**Kick-off: two-button control station with emergency stop**

Machine builders ask us for a small station to bolt to a machine or wall: a green start button and a red emergency stop in one box. We expect to sell 100,000 a year. Factory cost must stay under 7 euros, without cable or gland.

**Fit**
- No larger than 85 x 130 mm on the wall and 95 mm high over the buttons; under 300 g.
- Fixed by two M4 screws. An M20 gland must fit at either end without drilling; an unused entry stays closed.
- Customers swap operators, so the buttons sit in standard 22 mm cut-outs (IEC 60947-5-1: 22.3 mm hole, key notch 3.2 mm wide, 24.1 mm overall).

**Electrical**
- Each button works one normally open (NO) and one normally closed (NC) contact.
- 440 V insulation, 10 A continuous, 3 A switched at 300 V AC.
- Each terminal takes two 1.5 mm² wires.
- Plastics that enclose or carry live parts are rated V-0.

**Start button**
- Springs back, needs at most 15 N, and can't be pressed by a flat object leaning on it. It survives 100 N.

**Emergency stop**
- Head at least 35 mm across. It stays down when struck and is released by a clockwise turn of at most 60 degrees.
- Its contacts must never change over unless it has latched, and a hard push must force a welded NC contact open.
- It trips at 50 N or less wherever the head is struck, also when the grease is old.
- It survives 110 N of push, pull and side load, and 2.2 N m of turning (IEC 60947-5-5).

**Environment**
- Workshops with dust and splashing water: IP54.

Processes, suppliers and the split between making and buying are open. Please come back with a layout, the sums behind it, and a plain list of anything that falls short.

## Design

**What has to be settled first**

The stop sets the hard problems. It must latch before its contacts can switch, force a welded contact open, and do both through a 22 mm hole. The box has to be small, sealed and cheap. At 100,000 a year moulds and stamping tools pay for themselves, so I save money by having few different tools and little handwork.

**Contacts beside each other, hung from the lid**

Each button needs two contacts. Stacked one behind the other, a second 28.5 mm block would raise the station from 84.2 to 112.7 mm, and the limit is 95. So two blocks, each 10 mm wide, hang side by side under each button, where one 13 mm plunger foot reaches both.

The blocks could also sit in the base, where the wires would stay still. But then a lid taken off would leave the stop connected to nothing, with its NC contact closed. I hang them on the operators. Their terminal screws face the base, so the fitter wires an upturned lid.

**A box with its screws outside the seal**

The box is 74 x 129 x 60 mm, split at 29.5 mm. Outside ears for the wall screws would need about 10 mm at each end: 149 mm against 130. The screws go through two opposite feet instead.

The parts would fit a box of 115 mm. But head and bezel would then stand only 1 mm apart in plan, and fingers that turn the head to release it could press start as well. The other 14 mm go between the buttons, which leaves a gap of 15 mm and adds about 11 g.

All six screws stand in chambers outside the gasket, so no screw hole needs sealing. The gasket is 2 mm high and has 1.6 mm left between groove and tongue, a squeeze of 20%. The panel O-rings, of 1.5 mm cord in 1.2 mm, get the same.

Cast aluminium would be tougher. But about 43,450 mm² of shell at 2.5 mm weighs 293 g in aluminium, which leaves 7 g for everything else. ABS V0 weighs less than half of that and costs less to make.

Each end has a knockout with a V score of 20.6 mm at its root. A local trough in the floor makes room for a locknut of 27 mm across flats.

**A stop that can't switch without latching**

The simple answer is a plunger with a detent. Here the NC contact opens at 1.9 mm of plunger travel and the detent catches at 3.5 mm. A hand that stopped in between would open the circuit without latching. The catch can't come first, since the contact must be open in the latched position.

So I put a trigger spring between head and plunger:

- Two pawls stand 0.4 mm above two ridges in the housing. Once they touch, they hold the plunger up while the head goes on down by 2.7 mm. This loads the trigger spring to about 12 N.
- The head's stem then meets the plunger and drives the pawls over the ridges. They are across at 1.3 mm, with the NC contact still closed.
- The spring has 2.7 mm of throw, which carries the plunger past 3.5 mm, where the pawls spring out under the ridges.

The head lands on the housing after 6.3 mm. By then it has driven the plunger 6.3 - 2.7 = 3.6 mm through rigid parts, 1.7 mm beyond the point where the NC contact parts. That forces a weld open without relying on a spring.

**Release, and the way back**

Pawl and ridge overlap over about 34 degrees either way, so a turn of 45 degrees clears them. Lugs end the turn. The stop spring then lifts the head with 11 N as fitted (0.54 N/mm x 20.5 mm).

The pawls now stand beside the ridges, where the next blow wouldn't latch. A twist spring of 1.1 mm wire turns them back. It gives about 56 N mm per radian and is wound by 90 degrees as fitted, so it holds about 88 N mm.

**Start button**

The cap lies 0.6 mm below its aluminium bezel, or 0.4 mm when the spring takes up the snap's play, so a flat object can't press it. After 4.5 mm of the pusher's travel its rim lands on six ledges in the barrel. The springs then add up to 3.6 N (return), 1.9 N (NC) and 3.4 N (NO): about 9 N before friction.

**One contact block for both jobs**

The cost limit decides this. Case, cover, bridge and terminal are the same for NC and NO, and one slider shape carries the bridge in its window for NO or drives it with its fork for NC. Only the slider's colour, the side on which the fixed contacts sit and one extra spring in the NO block differ. Separate designs would double the tools.

Each brass bridge breaks the circuit in two places. The NC spring presses with 0.193 N/mm x 7.2 mm = 1.4 N, or 0.7 N a tip. At 10 A the bridge's narrowest section, 2.9 mm² beside a rivet hole, carries 3.4 A/mm².

**Materials and processes**

- Base and lid: moulded ABS V0, with slides for the knockouts.
- Barrel and stop housing: PA6-GF30 V0. Their M22 threads are moulded between two slides, which saves a turned metal body.
- Head and cap: PC, which is tough and takes colour.
- Pusher, plunger, pawls and adapter latches: acetal, because they slide or snap. Gates stay off the running faces.
- Block cases and covers: PC V0, welded ultrasonically. Sliders: PBT-GF30 V0.
- Terminals and bridges: brass, from progressive tools. The bezel is drawn, and its rim rolled into a groove of the barrel.
- Springs: coiled. The start, stop and twist springs lie on the wet side of the stem seals and are stainless.

Bought parts are the contact rivets, terminal screws with captive clamp plates, lid screws, ring nuts and O-rings.

**Order of assembly**

1. Rivet the contacts, load each block and weld on its cover.
2. Crimp the bezel on the start barrel, then build up the start operator.
3. Put pawls and detent spring in the plunger and the plunger in the housing, then add the twist and stop springs. Fit the head with its seal and trigger spring, lower it to 3 mm above its seat, turn it a quarter turn clockwise to wind the twist spring, and press it home.
4. Fit legend holders, O-rings and operators to the lid and tighten the ring nuts.
5. Push on the adapters, lock them with their latches and snap on the blocks. Test every contact and the latch.
6. Press the gasket into the lid and screw the lid down.

**Check against the brief**

- Size: met, 74 x 129 x 84.2 mm.
- Mass: not shown yet. I estimate 265 to 280 g against 300 g, which is too close for an estimate; to be weighed, and the box's walls thinned if it comes out over.
- Cost: not costed; parts, handwork and tools have to be added up against the 7 euros before release. The shared block parts, moulded threads and ABS box serve it.
- M4 fixing and standard cut-outs: met, with two 4.5 mm holes, and 22.3 mm cut-outs with a notch 3.2 mm wide, 24.1 mm overall, in a 3 mm lid.
- M20 entry: met, 20.6 mm at either end; an unused one stays closed by a skin of 0.45 mm at the score. Collared locknuts of 29 mm don't fit.
- One NO and one NC contact a button, and two wires a terminal: met; a solid 1.5 mm² wire is 1.4 mm thick and has 1.8 mm on each side of the screw.
- 440 V, 10 A and 3 A switching: to be tested.
- V-0 plastics round live parts: met by the box, operator bodies, adapters, blocks and sliders. The acetal pieces, the ring nuts, the legend holders and windows, the cap and the head aren't V-0, but touch no live part.
- Start force: about 10 N with friction, to be confirmed. Flush cap: met. At 100 N the ledges see about 6 MPa; to be tested.
- Head: met, 40 mm. Release: met, 45 degrees.
- No switching without latching: met by geometry once the head has turned back, but **missed while a hand holds it turned to release**, since the pawls then pass beside the ridges. The latch must be reworked so that a blow catches at any angle of the head and each release takes a fresh turn; this may cost a further moulding. Forced opening: met by geometry. Both to be tested on first samples.
- Trip force: **missed at the rim with old grease**. I estimate 40 N on the axis and 47 N at the rim when fresh, 46 and 58 N when stale. The strong stop spring costs force here, but a weaker one could leave a gently released head stuck part of the way up. The detent spring must be softer, to take at least 13 N off the 58 N, because that is an estimate and 45 N keeps a tenth in hand, and the trigger spring with it, so that the pawls still hold; whether it then throws the plunger far enough has to be worked out.
- 110 N push, pull and side load: to be tested. The pull hangs on the plunger's two snap legs, which is the case to try first.
- 2.2 N m: to be tested. The lugs see about 18 MPa. The housing's key alone would press the ABS lid with about 85 MPa, which is too much, so the ring nut's friction must carry a good part. The tightening torque for that, and whether the nylon nut bears it, have to be worked out first.
- IP54: to be tested.

One more weak spot. The latched stop's NC gaps add up to 3.2 mm, or about 2.7 mm once the pawls' play is taken out. Whether they withstand the impulse voltage across open contacts has to be tested; if not, the plunger must latch deeper.

The model that follows has neither the reworked latch nor the softer springs, and both changes hold up its release. Next:

1. Settle the latch, which sets the load on the pawls.
2. Choose both springs for it and measure the trip at the rim with aged grease.
3. Try the gap between head and bezel with a gloved hand.

design.py (build123d, millimetres) builds the pieces and their assembly, and ends with product, the parts list, where each made piece names the folder of its shop programs. Its other words: bodies: what moves as one, the first standing still; joins: how the copies of a body hold; joints: a tree, each at 0 in the pose drawn; holds_by: the pair that keeps a setting, or hand, or load; stops: copies that meet at the end of a range; followers: pushed along until they touch; springs: their two ends; order: each copy with the way it comes from, and how far; show: about six seconds of the product at work; stands: false if it is held, hung or bolted down; mounted: what a wall, door or bench holds; yearly: how many are made in a year; spec: the ratings, loads, sizes and flows of such a product; turn: leaves its place by turning. Part 1 of 2:

FILE: design.py
"""Two-button control station: a green start button and a latching emergency stop, each with 1 NO + 1 NC."""
from math import cos, radians, sin, tan

from build123d import *


DRAFT, SHOW_DRAFT = 0.5, 1  # moulded walls; the outsides of lid and operators
ROOT_R = 0.5  # inside corners of mouldings
PLAY = 0.15  # a side, between mouldings that slide
SNAP = 0.2  # end play of a snap, so that it always falls in

# Box; z from the floor
BOX_W, BOX_L, BOX_H, BOX_R = 74, 129, 60, 5
SEAM, LID_EDGE = 29.5, 1.5
WALL, LID_WALL, ROOF = 2.5, 3.8, 3  # the lid's wall has room for the gasket's groove
FOOT_W, FOOT_L, FOOT_H = 15.5, 24.5, 1
SCREW_X, SCREW_Y = 29.5, 56.5
SCREW_D, SCREW_HEAD, SCREW_L, SCREW_HOLE = 3.5, 6.8, 38, 3.9  # DIN 7982 ST3.5, length
COUNTERBORE_D, COUNTERBORE_H, HEAD_SINK = 9, 2.6, 1  # the screws' heads lie in a second, narrower step
BOSS_D, PILOT_D, PILOT_H, GUIDE_H = 7, 2.8, 12, 7
CORNER_W, CORNER_L, MOUNT_L = 10, 10.5, 10  # chambers for the lid screws and the wall screws, outside the seal
GROOVE_W, TONGUE_W, TONGUE_H = 1.5, 1.2, 1.4
GASKET_W, GASKET_H, GASKET_SQUEEZE = 1, 2, 0.4
BEADS, BEAD_D = 24, 1.9  # they wedge the gasket in its groove
KNOCKOUT_D, KNOCKOUT_PLUG, KNOCKOUT_RIM, KNOCKOUT_Z = 21, 18.8, 23.5, 15.3
GLAND_HOLE, SKIN, SCORE_W = 20.6, 0.45, 0.3  # root of the knockouts' V score, for an M20 or Pg 13.5 gland
TROUGH_W, TROUGH_L, TROUGH_Z, TROUGH_T = 18.5, 9, 1.5, 1.3  # holds the gland's locknut, up to 27 across flats
MOUNT_Y, MOUNT_D = 44, 4.5  # for two M4 wall screws with washers, through opposite feet
BUTTON_Y = 25  # keeps fingers that release the stop off the start button
PANEL_HOLE, NOTCH_W, NOTCH_TO = 22.3, 3.2, 24.1  # IEC 60947-5-1 cut-out for 22 mm operators
FIELD_DEPTH, FIELD_R = 0.3, 0.5  # label fields: one beside each button and one at the far end
SIDE_FIELD, END_FIELD = (-33.8, -23, -9.5, 9.5), (-15, 15, 49, 58)  # their inner edges

# Operators; z from the lid's top
FLANGE_D, FLANGE_Z = 30, 1.6
THREAD_D, THREAD_PITCH, THREAD_ROOT, THREAD_TOP, THREAD_END = 22, 1.5, 20.2, -2, -11  # M22 x 1.5, moulded
SPIGOT_R, KEY_W, KEY_R, KEY_H = 12.2, 3, 12.7, 2.2  # the spigot stands on the lid, the key in its notch
TAIL_D, TAIL_Z, MOUTH = 20, -21, 0.9  # the cone in the mouth leads the pawls in
NECK_D, NECK_Z, NECK_W = 18, -18.5, 2  # groove for the adapter's latch
BORE_D, WEB_Z, WEB = 15.4, -3, 3
SLEEVE_BORE, SLEEVE_D, SLEEVE_Z = 10.5, 13.6, 4.5
WELL_D, FLOOR_Z = 18, 3.8
STEM_D, SEAT_D, SEAT_Z, HUB_Z = 10.2, 8, 0.6, 2.6  # groove for the stem seal
TIP_L, TIP_W, TIP_H, LEG, BARB, CATCH_Z = 5.8, 4.8, 1.7, 2.1, 0.7, 8.8  # snap legs
PLUNGER_D, PLUNGER_BORE, PLUNGER_Z = 13, 9, -18.5
SHOULDER_D, SHOULDER_H = 11.8, 1  # a step that keeps the plunger's gate clear of the bore
RIB_Z = PLUNGER_Z + 1.5  # the barrel's guide ribs end above the gate at the pusher's foot
RIB_W, CREST_D = 3, 13.6  # guide ribs and latch ridges
STROKE = 4.5  # of the start button
CUP_BORE, CUP_Z = 25.8, 14
ARC, ARC_AT, LUG_ANGLE, LUG_R = 80, 50, 16, 10.9  # two arcs in the mushroom end the turn at lugs in the housing
HEAD_D, HEAD_Z, HEAD_EDGE, DOME_Z, DOME_R = 39.2, 19, 2.4, 24.2, 90
HEAD_WALL = 2.2
SKIRT_D, SKIRT_Z = 33, 11.2
GRIPS, GRIP_R, GRIP_D, GRIP_H = 38, 20, 2.3, 1.1
ARROW_R, ARROW_W, ARROW_HEAD, ARROW_ARC, ARROW_TIP, ARROW_DEPTH = 12.6, 2.5, 4.2, 76, 20, 0.4
BEZEL_Z, BEZEL_TOP, BEZEL_HOLE, BEZEL_T, BEZEL_R = 8.3, 14.2, 24.2, 0.5, 1.8
CRIMP, CRIMP_Z = 0.4, BEZEL_Z + 0.8  # the bezel's rim is rolled into a groove of the barrel
CAP_D, CAP_TOP, CAP_RIM, CAP_T = 23.4, 13.6, 11, 1.8
NUT_D, NUT_H = 30, 7

# Trigger action of the stop
# The pawls hold the plunger up while the mushroom goes down by LOST and loads the trigger spring. Its stem then forces
# them over the ridges at TRIP, before any contact switches, and the spring throws the plunger on by LOST, past LATCH.
HEAD_STROKE, LOST, LATCH, TURN = 6.3, 2.7, 3.5, 45
RESET = 0.4  # at rest the pawls' ramps stand so far above the ridges, and swing back over them
TRIP = RESET + (BORE_D - CREST_D) / 2
GUIDE_BORE, GUIDE_D, GUIDE_Z = 10.3, 10, -9.6  # lower end of the long sleeve, and the mushroom's stem in it
STOP_CATCH_Z, SEAL_LIFT = 1, 6.8  # the stop's stem seal lies above the barbs' windows
TIE_Z, TIE_T = -6, 1.2  # two webs tie the plunger's legs up to here, so that a pull doesn't bend the barbs out of their windows
PAWL, PAWL_Z, PAWL_BACK, PAWL_LAND, PAWL_FLOOR = 5, -14.4, 1.85, 0.7, 5.15
PAWL_TOP = PAWL_Z + PAWL / 2
RIDGE_TOP, RIDGE_Z = PAWL_TOP - PAWL_LAND - TRIP, PAWL_TOP - LATCH
TWIST_WIRE, TWIST_R, TWIST_TURNS, TWIST_PITCH, TWIST_BEND = 1.1, 7.8, 5, 2.5, 1.5
TWIST_SEAT, TANG, TOP_TANG = 0.3, 2.4, 5.7
ARBOR_Z = 15  # upper end of the long sleeve, above the twist spring's last turn
POCKET_R, POCKET_ARC, POCKET_NECK, POCKET_STEP, POCKET_LEAD = 9.4, 32, 0.8, 1, 0.4  # the block in the mushroom that holds the upper tang
TWIST_Z = TWIST_SEAT + TWIST_BEND
PADDLE_Z = TWIST_Z + TWIST_TURNS * TWIST_PITCH + TWIST_BEND

# Legend holder, about its operator
HOLDER_L, HOLDER_H, HOLDER_R, HOLDER_EDGE, HOLDER_STEP = 30, 4.7, 1.2, 0.3, -5.6
HOLDER_BORE, CORD, GLAND_H = 28, 1.5, 1.2  # groove of the panel seal, an O-ring 25 x 1.5 that clears the notch
LEGEND_X, LEGEND_W, LEGEND_L = -22.8, 11, 26
CARD_Z, CARD_T, CARD_R, LIP = 2.3, 0.5, 0.5, 0.8
NAIL_L, NAIL_W = 7, 1.2  # nail notch in the window's edge
DOWEL_X, DOWEL_D, DOWEL_H = -19.5, 2.4, 1.4  # keeps the holder square on the lid
PIP_Y, PIP_Z = -11, 3  # dimple in the end face

# Adapter
PLATE_L, PLATE_W, PLATE_T, PLATE_Z = 34, 24, 2, TAIL_Z - 0.1
COLLAR_D, COLLAR_Z = 23.3, -13.5
RAIL_T, RAIL_Z, RAKE = 1.6, -15, 0.25  # the rails' tops slope inward, so that a load draws the blocks' hooks in
LATCH_T, THROAT, LATCH_TIP, LATCH_TAB = 1.8, 16.4, -5.7, 17.3

# Contact block; z from its top, y from its middle plane
BLOCK_Z = PLATE_Z - PLATE_T - 0.3  # the blocks hang on their hooks
SHOT = PLUNGER_Z - BLOCK_Z  # the stop's plunger can run on until it lands on them
BLOCK_L, BLOCK_W, BLOCK_H, SIDE, CASE_WALL = 44, 10, 28.5, 1.2, 1.4  # the sides stand 3 beyond the terminals: 8 of creepage
HOOK_T, HOOK_Y, HOOK_BARB, EAR = 1.3, -2.4, 0.7, 2
INSIDE = BLOCK_W / 2 - SIDE
CHAMBER_L, CHAMBER_WALL = 18.6, 2
PEG_X, PEG_Z, PEG_D = 12.9, -3, 2  # the cover's locating pins
SLIDER_T, SLIDER_W, SLIDER_STEM, SLIDER_END, SPIGOT_D = 3.6, 7.2, 1.2, -22, 1.8
WINDOW_TOP, WINDOW_Z = -3, -10.5
STRIP, TERMINAL_T, STAMP_R = 1, 1.7, 1  # thicknesses and corners of the stampings
BRIDGE_L, BRIDGE_W = 17.6, 5
TIP_X = 6.3
MOVING_D, MOVING_H, MOVING_HOLE = 4, 1, 2.1  # contact rivets
FIXED_D, FIXED_H, FIXED_HOLE = 5, 1.5, 2.6
TERMINAL_FROM, TERMINAL_TO, TERMINAL_W, TERMINAL_SCREW, COLLAR_H = 3.2, 19, 7.4, 15, 1.3
CLAMP_L, CLAMP_W, CLAMP_T, CLAMP_H, CLAMP_SCREW_L = 6.4, 7.2, 0.8, 1.4, 7
NO_FREE, NC_FREE, NO_GAP = 1.3, 1.9, 1.6  # idle travel before each slider moves; gap at each NO tip
TERMINAL_Z = WINDOW_Z - MOVING_H - NO_GAP - FIXED_H - TERMINAL_T  # underside
NC_BRIDGE_Z = TERMINAL_Z - FIXED_H - MOVING_H - STRIP  # underside
FORK_Z = NC_BRIDGE_Z + STRIP + NC_FREE - NO_FREE
CASE_FLOOR = CASE_WALL - BLOCK_H
WELD_W, WELD_H, WELD_ANGLE, WELD_CLEAR = 0.6, 0.4, 60, 1.2  # energy director; it ends clear of slider and terminals

# Coil springs: wire, outside diameter, active coils, free length, fitted length
SPRINGS = {
    "Start spring": (0.8, 17, 3, 20, CAP_TOP - CAP_T - WEB_Z - WEB),
    "Stop spring": (1.1, 21, 3, 37, CUP_Z + HEAD_STROKE - FLOOR_Z),
    "Trigger spring": (0.6, 4.2, 20, 25.6, DOME_Z - HEAD_WALL - STOP_CATCH_Z - TIP_H),
    "Detent spring": (0.4, 3, 8, 11.9, 2 * PAWL_FLOOR),
    "NC spring": (0.3, 4.4, 6, 14.5, NC_BRIDGE_Z - CASE_FLOOR),
    "NO spring": (0.3, 4.4, 6, 14.5, FORK_Z - CASE_FLOOR),
    "Pressure spring": (0.3, 3.6, 6, 9.5, WINDOW_TOP - WINDOW_Z - STRIP),
}

START, STOP = Pos(0, BUTTON_Y, BOX_H), Pos(0, -BUTTON_Y, BOX_H)
BUTTONS = [START, STOP]
CUT = Mode.SUBTRACT
UP = (Align.CENTER, Align.CENTER, Align.MIN)
DOWN = (Align.CENTER, Align.CENTER, Align.MAX)
ACROSS = Plane.XZ  # sketches in x and z, extruded toward -y


def lean(height, angle=DRAFT):
    return abs(height) * tan(radians(angle))


def drafted(sketch, start, end, plane=Plane.XY, angle=DRAFT, radius=0):
    """The sketch extruded from start to end, narrowing by the draft, its end rounded by the radius."""
    root = plane.offset(start)
    with BuildPart() as block:
        extrude(root * sketch, end - start, dir=plane.z_dir)
        sides = [f for f in block.faces() if abs(f.normal_at().dot(plane.z_dir)) < 0.5]
        draft(sides, root, angle if end > start else -angle)
        if radius:
            fillet(block.faces().sort_by(Axis(plane.origin, plane.z_dir))[-1 if end > start else 0].edges(), radius)
    return block.part


def rectangle(x0, x1, y0, y1, radius=0):
    with BuildSketch() as sketch:
        with Locations(((x0 + x1) / 2, (y0 + y1) / 2)):
            Rectangle(abs(x1 - x0), abs(y1 - y0))
        if radius:
            fillet(sketch.vertices(), radius)
    return sketch.sketch


def disc(d, x=0, y=0):
    with BuildSketch() as sketch:
        with Locations((x, y)):
            Circle(d / 2)
    return sketch.sketch


def polar(r, angle):
    return r * cos(radians(angle)), r * sin(radians(angle))


def sector(inner, outer, start, end):
    with BuildSketch() as sketch:
        Polygon((0, 0), polar(2 * outer, start), polar(2 * outer, end), align=None)
        Circle(outer, mode=Mode.INTERSECT)
        Circle(inner, mode=CUT)
    return sketch.sketch


def turned(*points):
    """A profile of (r, z) revolved about z."""
    with BuildPart() as body:
        with BuildSketch(ACROSS):
            Polygon(*points, align=None)
        revolve()
    return body.part


def corners(part):
    """A feature of one corner of the box, in all four."""
    pair = [part, part.mirror(Plane.YZ)]
    return pair + [p.mirror(Plane.XZ) for p in pair]


def opposite(part):
    return [part, part.rotate(Axis.Z, 180)]


# ---- Box

def countersink(d):
    """The depth at which the lid screws' 80 degree cone has narrowed to d."""
    return (SCREW_HEAD - d) / 2 / tan(radians(40))


def box_outline():
    return rectangle(-BOX_W / 2, BOX_W / 2, -BOX_L / 2, BOX_L / 2, BOX_R)


def side_chamber(end, length, bend):
    """A cored room at the side wall; one corner, counted from the box's middle, follows a bend of the walls"""
    x = BOX_W / 2 - WALL
    with BuildSketch() as sketch:
        add(rectangle(x - CORNER_W, x, end - length, end))
        points = sketch.vertices().sort_by_distance((0, 0, 0))
        fillet(points.pop(bend), BOX_R - WALL)
        fillet(points, 1)
    return sketch.sketch


def corner_chamber():
    return side_chamber(BOX_L / 2 - WALL, CORNER_L, -1)


def mount_well():
    return side_chamber(MOUNT_Y + MOUNT_L / 2, MOUNT_L, 0)


def room(wall):
    """What lies within walls of this thickness. They pass inboard of all six screws; at each end the side that has
    no wall screw is the wires' way from the gland to the terminals"""
    x, y = BOX_W / 2 - wall, BOX_L / 2 - wall
    with BuildSketch() as sketch:
        Rectangle(2 * (x - WALL - CORNER_W), 2 * y)
        add(opposite(rectangle(0, x, WALL + CORNER_L - y, MOUNT_Y - MOUNT_L / 2 - wall)))
        fillet(sketch.vertices().filter_by(lambda v: abs(v.X) < x - 1 and abs(v.Y) < y - 1), BOX_R - WALL + wall)
        fillet(sketch.vertices().filter_by(lambda v: abs(v.X) > x - 0.1 or abs(v.Y) > y - 0.1), BOX_R - wall)
    return sketch.sketch


def seal_track(width):
    with BuildSketch() as track:
        add(room((LID_WALL - width) / 2))
        add(room((LID_WALL + width) / 2), mode=CUT)
    return track.sketch


def knockout():
    """A shallow recess and a V score round the plug; z is the distance from the box's middle."""
    wall = BOX_L / 2 - lean(SEAM - KNOCKOUT_Z)
    face, root = wall - 0.2, wall - WALL + SKIN
    return turned((0, face), (KNOCKOUT_PLUG / 2, face), (GLAND_HOLE / 2 - SCORE_W, root), (GLAND_HOLE / 2, root), (KNOCKOUT_D / 2, face),
                  (KNOCKOUT_RIM / 2, face), (KNOCKOUT_RIM / 2, BOX_L / 2), (0, BOX_L / 2))


def make_base():
    floor, boss_end = FOOT_H + WALL, SEAM - PILOT_H - 1.5
    trough = (-TROUGH_W / 2, TROUGH_W / 2, BOX_L / 2 - WALL - TROUGH_L, BOX_L / 2 - WALL)
    with BuildPart() as base:
        add(drafted(box_outline(), SEAM, 0))
        with BuildSketch():  # relief between the four feet
            Rectangle(BOX_W - 2 * FOOT_W, BOX_L)
            Rectangle(BOX_W, BOX_L - 2 * FOOT_L)
        extrude(amount=FOOT_H, mode=CUT)
        add(drafted(room(WALL), SEAM, floor, radius=1.2), mode=CUT)
        extrude(Pos(Z=SEAM) * seal_track(TONGUE_W), TONGUE_H)
        add(corners(drafted(corner_chamber(), 0, SEAM - WALL, radius=ROOT_R)), mode=CUT)
        add(corners(drafted(disc(BOSS_D, SCREW_X, SCREW_Y), SEAM - WALL, boss_end)))
        add(corners(drafted(disc(PILOT_D + lean(PILOT_H), SCREW_X, SCREW_Y), SEAM, SEAM - PILOT_H)), mode=CUT)
        with Locations((0, 0, SEAM)), GridLocations(2 * SCREW_X, 2 * SCREW_Y, 2, 2):  # lead-in
            Cone(PILOT_D / 2, SCREW_HOLE / 2, 0.8, align=DOWN, mode=CUT)
        add(opposite(drafted(mount_well(), SEAM, floor, radius=ROOT_R)), mode=CUT)
        add(opposite(drafted(disc(MOUNT_D, SCREW_X, MOUNT_Y), 0, floor, angle=-DRAFT)), mode=CUT)
        add(opposite(drafted(offset(rectangle(*trough), TROUGH_T, mode=Mode.PRIVATE), FOOT_H, TROUGH_Z - TROUGH_T)))
        add(opposite(drafted(rectangle(*trough), SEAM, TROUGH_Z)), mode=CUT)
        add(opposite(Pos(Z=KNOCKOUT_Z) * Rot(X=90) * knockout()), mode=CUT)
    return base.part


def cut_out():
    with BuildSketch() as hole:
        Circle(PANEL_HOLE / 2)
        add(rectangle(-NOTCH_W / 2, NOTCH_W / 2, 0, NOTCH_TO - PANEL_HOLE / 2, 0.8))
    return hole.sketch


def make_lid():
    step = BOX_H - COUNTERBORE_H
    seat = step - HEAD_SINK
    with BuildPart() as lid:
        add(drafted(box_outline(), SEAM, BOX_H, angle=SHOW_DRAFT, radius=LID_EDGE))
        add(drafted(room(LID_WALL), SEAM, BOX_H - ROOF, radius=0.8), mode=CUT)
        extrude(Pos(Z=SEAM) * seal_track(GROOVE_W), TONGUE_H + GASKET_H - GASKET_SQUEEZE, mode=CUT)
        add(corners(drafted(corner_chamber(), SEAM, step - ROOF, radius=ROOT_R)), mode=CUT)
        add(opposite(drafted(mount_well(), SEAM, BOX_H - ROOF, radius=ROOT_R)), mode=CUT)
        add(corners(drafted(disc(BOSS_D - 0.4, SCREW_X, SCREW_Y), step - ROOF, seat - GUIDE_H)))
        add(corners(drafted(disc(SCREW_HOLE, SCREW_X, SCREW_Y), seat - countersink(SCREW_HOLE), seat - GUIDE_H, angle=-DRAFT)), mode=CUT)
        with Locations((0, 0, seat)), GridLocations(2 * SCREW_X, 2 * SCREW_Y, 2, 2):
            with Locations((0, 0, HEAD_SINK)):
                Cylinder(COUNTERBORE_D / 2, COUNTERBORE_H, align=UP, mode=CUT)
            Cylinder(SCREW_HEAD / 2 + 0.1, HEAD_SINK, align=UP, mode=CUT)
            Cone(SCREW_HOLE / 2, SCREW_HEAD / 2, countersink(SCREW_HOLE), align=DOWN, mode=CUT)
        with BuildSketch(Plane.XY.offset(BOX_H)):
            with GridLocations(0, 2 * BUTTON_Y, 1, 2):
                add(cut_out())
        extrude(amount=-ROOF, mode=CUT)
        with Locations(*BUTTONS), Locations((DOWEL_X, 0)):
            Cylinder(DOWEL_D / 2 + 0.1, DOWEL_H + 0.2, align=DOWN, mode=CUT)
        with BuildSketch(Plane.XY.offset(BOX_H)):  # label fields
            with GridLocations(0, 2 * BUTTON_Y, 1, 2):
                add(rectangle(*SIDE_FIELD, FIELD_R))
            add(rectangle(*END_FIELD, FIELD_R))
        extrude(amount=-FIELD_DEPTH, mode=CUT)
    return lid.part


def make_gasket():
    with BuildPart() as gasket:
        extrude(seal_track(GASKET_W), GASKET_H)
        track = room(LID_WALL / 2).wire()
        with BuildSketch(Plane.XY.offset(GASKET_H)):
            with Locations(*[track @ ((n + 0.5) / BEADS) for n in range(BEADS)]):
                Circle(BEAD_D / 2)
        extrude(amount=-GASKET_H / 2)
    return gasket.part


# ---- Legend

def make_legend_holder():
    r, reach = FLANGE_D / 2, LEGEND_L / 2 + LIP
    left, right = LEGEND_X - LEGEND_W / 2, LEGEND_X + LEGEND_W / 2
    with BuildPart() as holder:
        with BuildSketch(mode=Mode.PRIVATE) as outline:
            add(rectangle(-HOLDER_L, 0, -r, r))
            fillet(outline.vertices().group_by(Axis.X)[0], HOLDER_R)
            Circle(r)
        add(drafted(outline.sketch, 0, HOLDER_H, radius=HOLDER_EDGE))
        with BuildSketch(mode=Mode.PRIVATE) as step:
            Circle(r + PLAY)
            add(rectangle(HOLDER_STEP, 2 * r, -2 * r, 2 * r))
        add(drafted(step.sketch, HOLDER_H, FLANGE_Z), mode=CUT)
        Cylinder(HOLDER_BORE / 2, FLANGE_Z, align=UP, mode=CUT)
        extrude(Pos(Z=CARD_Z) * rectangle(left, right, -LEGEND_L / 2, LEGEND_L / 2), HOLDER_H, mode=CUT)
        add(lip_slots(), mode=CUT)
        with BuildSketch() as horns:  # cored from below
            add(rectangle(right + 1.3, HOLDER_STEP, -reach, reach))
            Circle(r + 1.5, mode=CUT)
            fillet(horns.vertices(), 0.6)
        extrude(amount=3, mode=CUT)
        with Locations((DOWEL_X, 0)):
            Cylinder(DOWEL_D / 2, DOWEL_H, align=DOWN)
        with Locations(Plane.YZ.offset(-HOLDER_L)), Locations((PIP_Y, PIP_Z)):
            Cone(0.8, 0.4, 0.2, align=UP, mode=CUT)
    return holder.part


def lip_slots():
    """They leave a lip over each end of the legend"""
    with BuildPart() as slots:
        with Locations((LEGEND_X, 0)), GridLocations(0, LEGEND_L, 1, 2):
            Box(LEGEND_W, 2 * LIP, CARD_Z + 2 * CARD_T + PLAY, align=UP)
    return slots.part


def legend_outline(notch=0):
    """Corners of the card, or of the window with its nail notch."""
    x, y = LEGEND_W / 2 - 0.1, LEGEND_L / 2 + LIP - 0.1
    nail = [(-x, NAIL_L / 2), (notch - x, NAIL_L / 2 - notch), (notch - x, notch - NAIL_L / 2), (-x, -NAIL_L / 2)]
    return [(-x, -y), (x, -y), (x, y), (-x, y)] + (nail if notch else [])


def make_legend_card(notch=0):
    with BuildPart() as card:
        with BuildSketch() as sketch:
            Polygon(*legend_outline(notch), align=None)
            fillet(sketch.vertices(), CARD_R)
        extrude(amount=CARD_T)
    return card.part


def make_legend_window():
    return make_legend_card(NAIL_W)

# ---- Operators

def thread_groove(play=0):
    """The M22 groove, turn by turn; less the play at its root and upper flank, it is the ring nut's tooth."""
    root, crest = THREAD_ROOT / 2 + play, THREAD_D / 2 + 0.15
    narrow, wide = (THREAD_PITCH / 12 + lean(r - THREAD_ROOT / 2, 30) for r in (root, crest))
    with BuildPart() as turn:
        with BuildSketch(ACROSS):
            Polygon((root, -narrow), (crest, -wide), (crest, wide - play), (root, narrow - play), align=None)
        sweep(path=Edge.make_helix(THREAD_PITCH, THREAD_PITCH, root), is_frenet=True)
    turns = int((THREAD_TOP - THREAD_END) / THREAD_PITCH) + 1
    return [Pos(Z=THREAD_TOP - (n + 1) * THREAD_PITCH) * turn.part for n in range(turns)]

def operator_body(*cup):
    """Tail, thread, key, web and well of both operators, with the (r, z) of the cup above the flange."""
    r, tail, neck, gland = THREAD_D / 2, TAIL_D / 2, NECK_D / 2, HOLDER_BORE / 2 - 0.1
    mouth = BORE_D / 2 + lean(TAIL_Z + MOUTH - WEB_Z)
    with BuildPart() as body:
        add(turned((0, WEB_Z), (BORE_D / 2, WEB_Z), (mouth, TAIL_Z + MOUTH), (mouth + MOUTH, TAIL_Z), (tail - 0.3, TAIL_Z), (tail, TAIL_Z + 0.3),
                   (tail, NECK_Z), (neck, NECK_Z), (neck, NECK_Z + NECK_W), (tail, NECK_Z + NECK_W), (tail, THREAD_END - 1), (r, THREAD_END), (r, 0),
                   (SPIGOT_R, 0), (SPIGOT_R, GLAND_H), (gland, GLAND_H), (gland, FLANGE_Z), (FLANGE_D / 2, FLANGE_Z), *cup, (0, FLOOR_Z)))
        for turn in thread_groove():
            add(turn, mode=CUT)
        extrude(rectangle(-KEY_W / 2, KEY_W / 2, r - 1, KEY_R, 0.5), -KEY_H)
        add(drafted(disc(WELL_D), FLOOR_Z, WEB_Z + WEB, radius=0.4), mode=CUT)
        add(keyways(), mode=CUT)
    return body.part


def keyways():
    """In the end of the tail, for the adapter's keys"""
    return opposite(drafted(rectangle(-NOTCH_W / 2, NOTCH_W / 2, CREST_D / 2, FLANGE_D / 2), NECK_Z, TAIL_Z, angle=-DRAFT))


def ribs(end, angle=0, inner=CREST_D / 2):
    """A pair in the bore, from the web down to this end"""
    with BuildSketch() as rib:
        add(rectangle(0, BORE_D / 2 + 0.5, -RIB_W / 2, RIB_W / 2))
        Circle(inner, mode=CUT)
    return opposite(drafted(rib.sketch, WEB_Z, end).rotate(Axis.Z, angle))


def make_start_barrel():
    r, seat, bore, top, ledge = FLANGE_D / 2, FLANGE_D / 2 - BEZEL_T, BEZEL_HOLE / 2, BEZEL_TOP - BEZEL_T, CAP_RIM - STROKE
    with BuildPart() as barrel:
        add(operator_body((r - lean(BEZEL_Z - FLANGE_Z, SHOW_DRAFT), BEZEL_Z), (seat - CRIMP, BEZEL_Z),
                          (seat - lean(CRIMP_Z - BEZEL_Z, SHOW_DRAFT), CRIMP_Z), (seat - lean(top - BEZEL_Z, SHOW_DRAFT), top), (bore, top), (bore - lean(top - FLOOR_Z, SHOW_DRAFT), FLOOR_Z)))
        fillet(barrel.edges().group_by(Axis.Z)[-1].sort_by(SortBy.RADIUS)[-1], BEZEL_R - BEZEL_T)
        add(drafted(disc(SLEEVE_D), WEB_Z + WEB, SLEEVE_Z))
        add(drafted(disc(SLEEVE_BORE), WEB_Z, SLEEVE_Z, angle=-DRAFT), mode=CUT)
        add(ribs(RIB_Z) + ribs(RIB_Z, 90))
        with PolarLocations(0, 6, start_angle=30):  # ledges that end the stroke
            add(drafted(rectangle(WELL_D / 2 + 1, bore + 0.5, -0.8, 0.8), FLOOR_Z, ledge))
    return barrel.part


def bezel_form(under=0, start=BEZEL_Z):
    """The solid within the bezel's outer face, or so far under it."""
    mouth = FLANGE_D - 2 * under + 2 * lean(BEZEL_Z - start, SHOW_DRAFT)
    return drafted(disc(mouth), start, BEZEL_TOP - under, angle=SHOW_DRAFT, radius=BEZEL_R - under)


def make_bezel(crimp=CRIMP):
    rim, knee = FLANGE_D / 2 - crimp, FLANGE_D / 2 - lean(CRIMP_Z - BEZEL_Z, SHOW_DRAFT)
    with BuildPart() as bezel:
        add(bezel_form(start=CRIMP_Z))
        add(bezel_form(BEZEL_T, CRIMP_Z), mode=CUT)
        Hole(BEZEL_HOLE / 2)
        add(turned((rim, BEZEL_Z), (knee, CRIMP_Z), (knee - BEZEL_T, CRIMP_Z), (rim - BEZEL_T, BEZEL_Z)))
    return bezel.part


def socket(end, top):
    """In the stem of cap and mushroom: flat-sided, for the snap legs"""
    return drafted(rectangle(-TIP_L / 2 - PLAY, TIP_L / 2 + PLAY, -TIP_W / 2 - PLAY, TIP_W / 2 + PLAY), end, top)


def hub_window(bottom=CATCH_Z - SNAP, top=CATCH_Z + TIP_H + SNAP):
    with BuildPart() as window:
        extrude(Pos(Z=bottom) * rectangle(TIP_L / 2 - 0.2, HEAD_D, -TIP_W / 2 - PLAY, TIP_W / 2 + PLAY), top - bottom)
    return window.part


def make_start_cap():
    with BuildPart() as cap:
        add(drafted(disc(CAP_D), CAP_RIM, CAP_TOP, radius=0.6))
        add(drafted(disc(CAP_D - 2 * CAP_T), CAP_RIM, CAP_TOP - CAP_T, radius=ROOT_R), mode=CUT)
        add(drafted(disc(STEM_D), HUB_Z, CAP_TOP - CAP_T, angle=-DRAFT))
        add([socket(HUB_Z, CAP_TOP - CAP_T), *opposite(hub_window())], mode=CUT)
    return cap.part


def legs(root, catch):
    """Two barbed legs, still in one"""
    x, top = TIP_L / 2, catch + TIP_H
    with BuildPart() as pair:
        with BuildSketch(ACROSS):
            Polygon((0, root), (x, root), (x - lean(catch - root), catch), (x + BARB, catch), (x + BARB, catch + 0.4), (x - 0.3, top), (0, top), align=None)
            mirror(about=Plane.YZ)
        extrude(amount=TIP_W, both=True)
        add(drafted(rectangle(-TIP_L, TIP_L, -TIP_W / 2, TIP_W / 2), root, top), mode=Mode.INTERSECT)
    return pair.part


def leg_slot(bottom, catch):
    return drafted(rectangle(LEG - TIP_L / 2, TIP_L / 2 - LEG, -TIP_W / 2, TIP_W / 2), bottom, catch + TIP_H, angle=-DRAFT)


def make_pusher():
    """Foot, neck, seal seat and two snap legs"""
    r, roof = PLUNGER_D / 2, WEB_Z - 2.2
    with BuildPart() as pusher:
        add(turned((0, roof), (PLUNGER_BORE / 2, roof), (PLUNGER_BORE / 2 + lean(roof - PLUNGER_Z), PLUNGER_Z), (r, PLUNGER_Z), (r - lean(WEB_Z - PLUNGER_Z), WEB_Z),
                   (STEM_D / 2 + lean(SEAT_Z - WEB_Z), WEB_Z), (STEM_D / 2, SEAT_Z), (SEAT_D / 2, SEAT_Z), (SEAT_D / 2, HUB_Z), (0, HUB_Z)))
        add(legs(HUB_Z, CATCH_Z))
        add(leg_slot(WEB_Z, CATCH_Z), mode=CUT)
    return pusher.part


def tunnel():
    """Half of the plunger's cross hole"""
    side = PAWL / 2 + 0.1
    return drafted(rectangle(-side, side, PAWL_Z - side, PAWL_Z + side), 0, PLUNGER_D, Plane.YZ, -DRAFT)


def make_plunger():
    """It carries the pawls; its legs slide in the mushroom's stem, under the trigger spring"""
    r, step = PLUNGER_D / 2, GUIDE_Z - SHOULDER_H
    with BuildPart() as plunger:
        add(turned((0, PLUNGER_Z), (r - lean(step - PLUNGER_Z), PLUNGER_Z), (r, step), (SHOULDER_D / 2, step), (SHOULDER_D / 2, GUIDE_Z), (0, GUIDE_Z)))
        add(legs(GUIDE_Z, STOP_CATCH_Z))
        add(drafted(rectangle(LEG - TIP_L / 2, TIP_L / 2 - LEG, TIE_T - TIP_W / 2, TIP_W / 2 - TIE_T), TIE_Z, GUIDE_Z), mode=CUT)
        add([leg_slot(TIE_Z, STOP_CATCH_Z), *opposite(tunnel())], mode=CUT)
    return plunger.part


def make_pawl():
    """A ramp below cams it over the ridge; its flat top latches under it"""
    top, bottom, nose, face = PAWL_TOP, PAWL_TOP - PAWL, BORE_D / 2 + lean(PAWL_TOP - WEB_Z), PLUNGER_D / 2
    with BuildPart() as pawl:
        add(drafted(rectangle(-PAWL / 2, PAWL / 2, bottom, top), PAWL_BACK, nose + 1, Plane.YZ))
        add(turned((0, top + 1), (0, bottom - 1), (face, bottom - 1), (face, top - PAWL_LAND - nose + face), (nose, top - PAWL_LAND), (nose, top + 1)),
            mode=Mode.INTERSECT)
        add(drafted(disc(SPRINGS["Detent spring"][1] + 0.25, 0, PAWL_Z), PAWL_BACK, PAWL_FLOOR, Plane.YZ), mode=CUT)
    return pawl.part


def latch_windows():
    """They part the latch ridges from two ribs"""
    return opposite(drafted(rectangle(-RIB_W / 2 - 0.05, RIB_W / 2 + 0.05, RIDGE_TOP, PAWL_TOP + 0.3), PLUNGER_D / 2, FLANGE_D, Plane.YZ, -DRAFT))


def make_stop_housing():
    r, bore = FLANGE_D / 2, CUP_BORE / 2
    with BuildPart() as housing:
        add(operator_body((r - lean(CUP_Z - FLANGE_Z, SHOW_DRAFT), CUP_Z), (bore + lean(CUP_Z - FLOOR_Z, SHOW_DRAFT), CUP_Z), (bore, FLOOR_Z)))
        add(drafted(disc(SLEEVE_D), WEB_Z + WEB, ARBOR_Z))  # the sleeve guides the mushroom and is the twist spring's arbor
        add([drafted(disc(PLUNGER_D - 0.2), WEB_Z, GUIDE_Z), *ribs(GUIDE_Z, inner=PLUNGER_D / 2 - 0.5), *ribs(RIDGE_Z)])
        add([drafted(disc(GUIDE_BORE), GUIDE_Z, ARBOR_Z, angle=-DRAFT), *latch_windows()], mode=CUT)
        for start in ARC_AT + ARC + 0.3, ARC_AT - TURN - LUG_ANGLE - 0.3:  # stops of the turn
            add(opposite(drafted(sector(LUG_R, bore + 0.5, start, start + LUG_ANGLE), CUP_Z, FLOOR_Z, angle=-DRAFT)))
        add(drafted(sector(SLEEVE_D / 2 - 0.5, WELL_D / 2 + 0.5, -2, 24), TWIST_SEAT, WEB_Z + WEB, angle=-DRAFT))  # socket for the twist spring
        with Locations((TWIST_R, TWIST_BEND, TWIST_SEAT)):
            Cylinder(TWIST_WIRE / 2 + 0.1, TANG + 0.1, align=DOWN, mode=CUT)
    return housing.part


def dome(lower=0):
    """All that lies under the mushroom's top face, or under one so much lower."""
    with BuildPart() as ball:
        with BuildSketch(ACROSS):
            with Locations((0, DOME_Z - DOME_R)):
                Circle(DOME_R - lower)
            add(rectangle(0, HEAD_D / 2, 0, DOME_Z + 1), mode=Mode.INTERSECT)
        revolve()
    return ball.part


def tang_pocket(roof):
    """A keyhole, its neck narrower than the wire, keeps the twist spring's upper tang upright. Its anticlockwise wall,
    the paddle, is the longer one and catches the tang at assembly"""
    width, face, mouth = TWIST_WIRE + 0.2, TWIST_WIRE / 2 - TWIST_BEND, PADDLE_Z + POCKET_STEP
    block, y = sector(SLEEVE_D / 2 + 0.3, POCKET_R, -POCKET_ARC, POCKET_ARC), face - width / 2
    with BuildSketch() as keyhole:
        add(block)
        add([disc(width, TWIST_R, y), rectangle(0, TWIST_R, y - POCKET_NECK / 2, y + POCKET_NECK / 2)], mode=CUT)
    with BuildSketch() as paddle:
        add(block)
        add(rectangle(0, HEAD_D, -HEAD_D, face), mode=CUT)
    with BuildPart() as pocket:
        add(drafted(keyhole.sketch, roof, mouth))
        with Locations((TWIST_R, y, mouth)):  # lead-in
            Cone(width / 2 + POCKET_LEAD, width / 2, 2 * POCKET_LEAD, align=UP, mode=CUT)
        add(drafted(paddle.sketch, roof, PADDLE_Z))
    return pocket.part


def make_mushroom():
    r, skirt, rib_z = HEAD_D / 2, SKIRT_D / 2, CUP_Z + HEAD_STROKE
    end, roof = GUIDE_Z + LOST, DOME_Z - HEAD_WALL
    inner, outer = ARROW_R - ARROW_W / 2, ARROW_R + ARROW_W / 2
    with BuildPart(mode=Mode.PRIVATE) as core:  # all that is inside
        add(drafted(disc(FLANGE_D + 0.2), DOME_Z, SKIRT_Z, angle=-SHOW_DRAFT))
        add(dome(HEAD_WALL), mode=Mode.INTERSECT)
        with PolarLocations(0, 6):
            add(drafted(rectangle(STEM_D / 2 - 0.5, skirt, -0.6, 0.6), DOME_Z, rib_z), mode=CUT)
        add(opposite(drafted(sector(LUG_R, CUP_BORE / 2 - 0.2, ARC_AT, ARC_AT + ARC), SKIRT_Z, DOME_Z, angle=-DRAFT)), mode=CUT)
        add(drafted(disc(SLEEVE_D + 1), rib_z, ARBOR_Z + HEAD_STROKE))  # the ribs step back over the sleeve
        add(tang_pocket(roof), mode=CUT)
    with BuildPart(mode=Mode.PRIVATE) as arrows:
        with BuildSketch():
            with PolarLocations(0, 3):
                add(sector(inner, outer, 0, ARROW_ARC))
                Polygon((ARROW_R + ARROW_HEAD / 2, 0), (ARROW_R - ARROW_HEAD / 2, 0), polar(ARROW_R, -ARROW_TIP), align=None)
        extrude(amount=DOME_Z)
        add(dome(ARROW_DEPTH), mode=CUT)
    with BuildPart() as mushroom:
        add(turned((0, SKIRT_Z), (skirt, SKIRT_Z), (skirt + lean(HEAD_Z - SKIRT_Z, SHOW_DRAFT), HEAD_Z), (r, HEAD_Z), (r - 0.2, DOME_Z + 1), (0, DOME_Z + 1)))
        add(dome(), mode=Mode.INTERSECT)
        fillet(mushroom.edges().filter_by(GeomType.CIRCLE).filter_by(lambda e: e.is_closed).sort_by(Axis.Z)[-1], HEAD_EDGE)
        with Locations((0, 0, HEAD_Z)), PolarLocations(GRIP_R - GRIP_D / 2, GRIPS):
            add(grip())
        add([core.part, arrows.part], mode=CUT)
        add(drafted(disc(GUIDE_D), end, roof, angle=-DRAFT))  # the greased stem
        add(drafted(disc(SPRINGS["Trigger spring"][1] + 0.2), roof, end, angle=-DRAFT), mode=CUT)
        add([socket(end, STOP_CATCH_Z + TIP_H + LOST + SNAP), *opposite(stem_window())], mode=CUT)
        add(Pos(Z=SEAL_LIFT) * turned((SEAT_D / 2, SEAT_Z), (GUIDE_D, SEAT_Z), (GUIDE_D, HUB_Z), (SEAT_D / 2, HUB_Z)), mode=CUT)
    return mushroom.part


def stem_window():
    return hub_window(STOP_CATCH_Z, STOP_CATCH_Z + TIP_H + LOST + SNAP)


def grip():
    with BuildPart() as bead:
        Cylinder(GRIP_D / 2, GRIP_H + GRIP_D / 2, align=UP, rotation=(0, 0, 180))
        fillet(bead.edges().sort_by(Axis.Z)[-1], GRIP_D / 2 - 0.1)
    return bead.part


def make_stem_seal():
    """A ring that is stretched over the stem; its greased lip points to the weather and presses on the sleeve"""
    bore, heel, lip, top = SEAT_D / 2 - 0.15, SEAT_D / 2 + 0.95, SLEEVE_BORE / 2 + 0.3, HUB_Z - 0.1
    with BuildPart() as seal:
        add(turned((bore, SEAT_Z), (heel, SEAT_Z), (lip, top), (lip - 0.6, top), (heel - 0.3, SEAT_Z + 1), (bore, SEAT_Z + 1)))
    return seal.part


def make_twist_spring():
    """Left-hand coils, which the release turn winds tighter; one tang stands in the housing, the other in the
    mushroom's pocket, which it presses anticlockwise"""
    rise, r, b = TWIST_TURNS * TWIST_PITCH, TWIST_R, TWIST_BEND
    with BuildPart() as spring:
        with BuildLine() as path:
            coil = Helix(TWIST_PITCH, rise, r, lefthand=True)
            for end, way, tang in (coil @ 0, -1, TANG), (coil @ 1, 1, TOP_TANG):
                bend = TangentArc(end, end + Vector(0, -way * b, way * b), tangent=way * (coil % 0))
                Line(bend @ 1, bend @ 1 + Vector(0, 0, way * tang))
        for edge in path.edges():
            with BuildSketch(Plane(edge @ 0, z_dir=edge % 0)):
                Circle(TWIST_WIRE / 2)
            sweep(path=edge, is_frenet=True)
    return spring.part


def make_spring(name):
    wire, outer, _, _, length = SPRINGS[name]
    with BuildPart() as spring:
        Cylinder(outer / 2, length, align=UP)
        Cylinder(outer / 2 - wire, length, align=UP, mode=CUT)
    return spring.part


# ---- Adapter and contact blocks

def latch_way():
    """Half of one of the two slots that the latch's legs run in."""
    return drafted(rectangle(THROAT / 2 - 0.2, COLLAR_D / 2 + 1, NECK_Z - 0.1, NECK_Z + LATCH_T), 0, PLATE_L, ACROSS, -DRAFT)


def make_adapter():
    bore, plate, x, y = TAIL_D / 2 + PLAY, PLATE_Z - PLATE_T, PLATE_L / 2, PLATE_W / 2
    with BuildPart() as adapter:
        add(drafted(disc(COLLAR_D), PLATE_Z, COLLAR_Z))
        add(drafted(disc(2 * bore), PLATE_Z, COLLAR_Z, angle=-DRAFT), mode=CUT)
        add(corners(latch_way()), mode=CUT)
        with BuildSketch(Plane.XY.offset(plate)):
            Rectangle(PLATE_L, PLATE_W)
            Rectangle(BLOCK_L - 2, BLOCK_W + 2 * HOOK_Y - 0.4)  # tongues that bar the hooks of a block held the wrong way round
            Circle(BORE_D / 2, mode=CUT)
        extrude(amount=PLATE_T)
        with BuildPart(mode=Mode.PRIVATE) as rail:
            with BuildSketch(ACROSS):
                Polygon((x - RAIL_T - 0.1, PLATE_Z), (x + 1, PLATE_Z), (x + 1, RAIL_Z + RAKE), (x - RAIL_T, RAIL_Z - RAKE * RAIL_T), align=None)
            extrude(amount=y, both=True)
            add(drafted(rectangle(0, x, -y, y), PLATE_Z, COLLAR_Z), mode=Mode.INTERSECT)
        add(opposite(rail.part))
        add(opposite(drafted(rectangle(-x, x, BLOCK_W + 0.1, y), plate, plate - 2.5)))  # cheeks
        add(opposite(drafted(rectangle(-KEY_W / 2, KEY_W / 2, BORE_D / 2 + 0.4, bore + 0.5), PLATE_Z, NECK_Z - 0.3)))  # keys
    return adapter.part


def make_adapter_latch():
    """A fork that locks the adapter in the tail's groove and snaps round its neck; a screwdriver in the eye draws it."""
    x, back = COLLAR_D / 2, COLLAR_D / 2 + 0.2
    with BuildPart() as latch:
        with BuildSketch(Plane.XY.offset(NECK_Z)) as fork:
            Polygon((0, back), (THROAT / 2, back), (THROAT / 2, LATCH_TIP + 1.5), (THROAT / 2 + 1, LATCH_TIP), (x, LATCH_TIP),
                    (x, back + 3), (5, LATCH_TAB), (0, LATCH_TAB), align=None)
            mirror(about=Plane.YZ)
            fillet(fork.vertices().filter_by(lambda v: abs(v.Y - back) < 0.1), 1)
            Circle(NECK_D / 2 + 0.05, mode=CUT)
            with Locations((0, (back + LATCH_TAB) / 2)):
                SlotOverall(6, 1.8, mode=CUT)
        extrude(amount=LATCH_T)
    return latch.part


def guides(top):
    """The two ribs between which the slider runs."""
    x = SLIDER_T / 2 + PLAY
    return [rectangle(side * x, side * (x + 1.1), top, CASE_FLOOR + 4) for side in (-1, 1)]


def energy_director(end):
    """A ridge along the middle of the case's walls, which starts the ultrasonic weld and melts into the cover."""
    top, floor, half = -CASE_WALL / 2, CASE_FLOOR - CASE_WALL / 2, WELD_W / 2
    outer, inner = end + CASE_WALL / 2, (CHAMBER_L + CHAMBER_WALL) / 2
    over, under = TERMINAL_Z + TERMINAL_T + WELD_CLEAR, TERMINAL_Z - WELD_CLEAR
    with BuildSketch() as track:
        add(rectangle(SLIDER_T / 2 + WELD_CLEAR, outer + half, top - half, top + half))
        add([rectangle(x - half, x + half, over, top) for x in (inner, outer)])
        add(rectangle(inner - half, inner + half, floor, under))
        add(rectangle(0, inner + half, floor - half, floor + half))
        mirror(about=Plane.YZ)
    return [drafted(run, INSIDE, INSIDE + WELD_H, ACROSS, WELD_ANGLE / 2) for run in track.faces()]

def make_block_case():
    end, chamber, hook, rail = TERMINAL_TO + 0.1, CHAMBER_L / 2, PLATE_L / 2 + 0.1, RAIL_Z - BLOCK_Z
    wall, under, over = chamber + CHAMBER_WALL, TERMINAL_Z, TERMINAL_Z + TERMINAL_T
    tip = (hook - 0.1 - HOOK_BARB, rail - RAKE * HOOK_BARB)
    with BuildSketch(mode=Mode.PRIVATE) as walls:
        Polygon((0, 0), (0, -CASE_WALL), (chamber, -CASE_WALL), (chamber, over), (wall, over), (wall, -CASE_WALL),
                (end, -CASE_WALL), (end, over + 1.2), (end - 1.5, over + 1.2), (end - 1.5, over),
                (end, over), (end, under), (end + CASE_WALL, under), (end + CASE_WALL, 0), align=None)
        add(rectangle(wall - 1, PEG_X + PEG_D / 2 + 1.1, PEG_Z - PEG_D / 2 - 1.1, -1, 1))
        mirror(about=Plane.YZ)
    with BuildSketch(mode=Mode.PRIVATE) as trough:
        well = SPRINGS["NC spring"][1] / 2 + 0.2
        Polygon((0, CASE_FLOOR), (0, -BLOCK_H), (wall, -BLOCK_H), (wall, under), (chamber, under), (chamber, CASE_FLOOR),
                (well + 1.2, CASE_FLOOR), (well + 1.2, CASE_FLOOR + 2.5), (well, CASE_FLOOR + 2.5), (well, CASE_FLOOR), align=None)
        mirror(about=Plane.YZ)
    with BuildSketch(mode=Mode.PRIVATE) as catch:  # a raked barb, and an ear to spread it by
        Polygon((hook, -0.5), (hook + HOOK_T, -0.5), (hook + HOOK_T, rail + 1), (hook + HOOK_T + EAR, rail + 1 + 1.5 * EAR), (hook + EAR, rail + 1 + 1.5 * EAR),
                (tip[0], rail + 0.3), tip, (hook, rail + RAKE * 0.1), align=None)
    with BuildPart() as case:
        add([drafted(s.sketch, -INSIDE, INSIDE, ACROSS) for s in (walls, trough)])
        add(drafted(rectangle(-BLOCK_L / 2, BLOCK_L / 2, -BLOCK_H, 0), -INSIDE, -BLOCK_W / 2, ACROSS))
        add([drafted(s, -INSIDE, 1 - INSIDE, ACROSS) for s in guides(-CASE_WALL / 2)])
        arm = drafted(catch.sketch, -INSIDE, -HOOK_Y, ACROSS)
        add([arm, arm.mirror(Plane.YZ)])
        x = SLIDER_T / 2 + PLAY
        add(drafted(rectangle(-x, x, -2 * CASE_WALL, 1), -SLIDER_STEM - PLAY, INSIDE, ACROSS, -DRAFT), mode=CUT)
        add([drafted(disc(PEG_D + 0.2, x, PEG_Z), INSIDE, 1 - INSIDE, ACROSS) for x in (-PEG_X, PEG_X)], mode=CUT)
        add(energy_director(end))
    return case.part

def make_block_cover():
    with BuildPart() as cover:
        add(drafted(rectangle(-BLOCK_L / 2, BLOCK_L / 2, -BLOCK_H, 0), INSIDE, BLOCK_W / 2, ACROSS))
        add([drafted(s, INSIDE, INSIDE - 1, ACROSS) for s in guides(-CASE_WALL - 0.2)])
        with Locations(ACROSS.offset(INSIDE)), Locations((-PEG_X, PEG_Z), (PEG_X, PEG_Z)):
            Cylinder(PEG_D / 2, 2.5, align=DOWN)
    return cover.part


def make_slider():
    """The window carries an NO bridge, the fork an NC bridge."""
    side, slot = SLIDER_W / 2, BRIDGE_W / 2 + PLAY
    with BuildPart() as slider:
        with BuildSketch(Plane.YZ):
            add(rectangle(-side, side, SLIDER_END, -CASE_WALL))
            add(rectangle(-side, SLIDER_STEM, -CASE_WALL, PLUNGER_Z - NO_FREE - BLOCK_Z))
            add(rectangle(-slot, slot, WINDOW_Z, WINDOW_TOP), mode=CUT)
            add(rectangle(-2, 2, FORK_Z + 1.6, WINDOW_Z - 1.6, 0.5), mode=CUT)
            add(rectangle(-slot, slot, SLIDER_END, FORK_Z), mode=CUT)
        extrude(amount=SLIDER_T / 2, both=True)
        for z, height, way in (WINDOW_Z, 3, UP), (WINDOW_TOP, 0.8, DOWN), (FORK_Z, 2.6, DOWN):
            with Locations((0, 0, z)):
                Cylinder(SPIGOT_D / 2, height, align=way)
    return slider.part


def make_bridge():
    with BuildPart() as bridge:
        with BuildSketch():
            RectangleRounded(BRIDGE_L, BRIDGE_W, STAMP_R)
            with GridLocations(TIP_X, 0, 3, 1):
                Circle(MOVING_HOLE / 2, mode=CUT)
        extrude(amount=STRIP)
    return bridge.part


def make_terminal():
    with BuildPart() as terminal:
        extrude(rectangle(TERMINAL_FROM, TERMINAL_TO, -TERMINAL_W / 2, TERMINAL_W / 2, STAMP_R), TERMINAL_T)
        with Locations((TERMINAL_SCREW, 0)):  # drawn collar, tapped M3
            Cylinder((3 + TERMINAL_T) / 2, TERMINAL_T + COLLAR_H, align=UP)
            Hole(3 / 2)
        with Locations((TIP_X, 0)):
            Hole(FIXED_HOLE / 2)
    return terminal.part


# ---- Bought parts

def make_contact(d, head, hole, grip):
    """Contact rivet, as headed over; its domed silver-nickel face is drawn as one with the copper"""
    with BuildPart() as rivet:
        Cylinder(d / 2, head, align=UP)
        with Locations((0, 0, head - 2 * d)):
            Sphere(2 * d, mode=Mode.INTERSECT)
        Cylinder(hole / 2, grip, align=DOWN)
        with Locations((0, 0, -grip)):
            Cylinder(0.75 * d / 2, d / 10, align=DOWN)
    return rivet.part


def cross_recess(span, depth, width):
    with BuildPart() as recess:
        Cone(width, span / 2, depth, align=DOWN)
        with BuildSketch():
            Rectangle(span, width)
            Rectangle(width, span)
        extrude(amount=-depth, mode=Mode.INTERSECT)
    return recess.part


def make_lid_screw():
    r = SCREW_D / 2
    with BuildPart() as screw:
        add(turned((0, -SCREW_L), (0.4, -SCREW_L), (r, 2.8 - SCREW_L), (r, -countersink(SCREW_D)), (SCREW_HEAD / 2, 0), (SCREW_HEAD / 2 - 0.4, 0.3), (0, 0.3)))
        add(Pos(Z=0.3) * cross_recess(4.4, 2.2, 0.9), mode=CUT)
        with Locations((0, 0, 0.3)):
            Box(SCREW_HEAD, 1, 0.9, align=DOWN, mode=CUT)
    return screw.part


def make_terminal_screw():
    with BuildPart() as screw:
        Cylinder(2.8, 2.4, align=UP)
        fillet(screw.edges().sort_by(Axis.Z)[-1], 1.2)
        Cylinder(1.2, CLAMP_H, align=DOWN)
        with Locations((0, 0, -CLAMP_H)):
            Cylinder(1.5, CLAMP_SCREW_L - CLAMP_H, align=DOWN)
        add(Pos(Z=2.4) * cross_recess(3, 1.6, 0.7), mode=CUT)
    return screw.part


def make_clamp_plate():
    """Captive on the terminal screw's neck, so that it lifts with it; its wings and ribs keep a wire on each side."""
    y, drop = CLAMP_W / 2, CLAMP_H - CLAMP_T
    with BuildPart() as clamp:
        with BuildSketch(Plane.YZ):
            Polygon((0, 0), (0, -CLAMP_T), (y - 1, -CLAMP_T), (y - 0.3, -CLAMP_H), (y, -CLAMP_H), (y, -drop), (y - 0.7, 0), align=None)
            mirror(about=Plane.YZ)
        extrude(amount=CLAMP_L / 2, both=True)
        with Locations((0, 0, -CLAMP_T)), GridLocations(CLAMP_L - 1.6, 0, 2, 1):
            Box(0.5, CLAMP_W - 1, 0.2, align=DOWN)
        Hole(1.35)
    return clamp.part


def make_ring_nut():
    with BuildPart() as nut:
        with Locations((0, 0, -ROOF)):
            Cylinder(NUT_D / 2, NUT_H, align=DOWN)
        chamfer(nut.edges().filter_by(GeomType.CIRCLE), 0.3)
        with Locations((0, 0, -ROOF)), PolarLocations(NUT_D / 2, 6):
            Box(3.6, 3, NUT_H, align=DOWN, mode=CUT)
        with BuildPart(mode=Mode.PRIVATE) as bore:
            Cylinder(THREAD_D / 2 + 0.08, 2 - THREAD_END, align=DOWN)
            for turn in thread_groove(0.1):
                add(turn, mode=CUT)
        add(bore.part, mode=CUT)
    return nut.part


def make_panel_seal():
    with BuildPart() as ring:
        Torus((HOLDER_BORE - CORD) / 2, CORD / 2)
    return ring.part


NC = [button * Pos(0, BLOCK_W / 2, BLOCK_Z) for button in BUTTONS]
NO = [button * Rot(Z=180) * Pos(0, BLOCK_W / 2, BLOCK_Z) for button in BUTTONS]
BLOCKS = NC + NO
ENDS = [Rot(Z=0), Rot(Z=180)]
FLIP = Rot(X=180)

if __name__ == "__main__":
    holder, card, window = make_legend_holder(), make_legend_card(), make_legend_window()
    adapter, latch = make_adapter(), make_adapter_latch()
    case, cover, slider = make_block_case(), make_block_cover(), make_slider()
    bridge, terminal, clamp, pawl = make_bridge(), make_terminal(), make_clamp_plate(), make_pawl()
    moving_tip, fixed_tip = make_contact(MOVING_D, MOVING_H, MOVING_HOLE, STRIP), make_contact(FIXED_D, FIXED_H, FIXED_HOLE, TERMINAL_T)
    lid_screw, terminal_screw, nut = make_lid_screw(), make_terminal_screw(), make_ring_nut()
    panel_seal, stem_seal = make_panel_seal(), make_stem_seal()
    spring = {name: make_spring(name) for name in SPRINGS}
    bridges = [b * Pos(Z=NC_BRIDGE_Z) for b in NC] + [b * Pos(Z=WINDOW_Z + STRIP) * FLIP for b in NO]
    poles = [b * end * Pos(Z=TERMINAL_Z) for b in BLOCKS for end in ENDS]
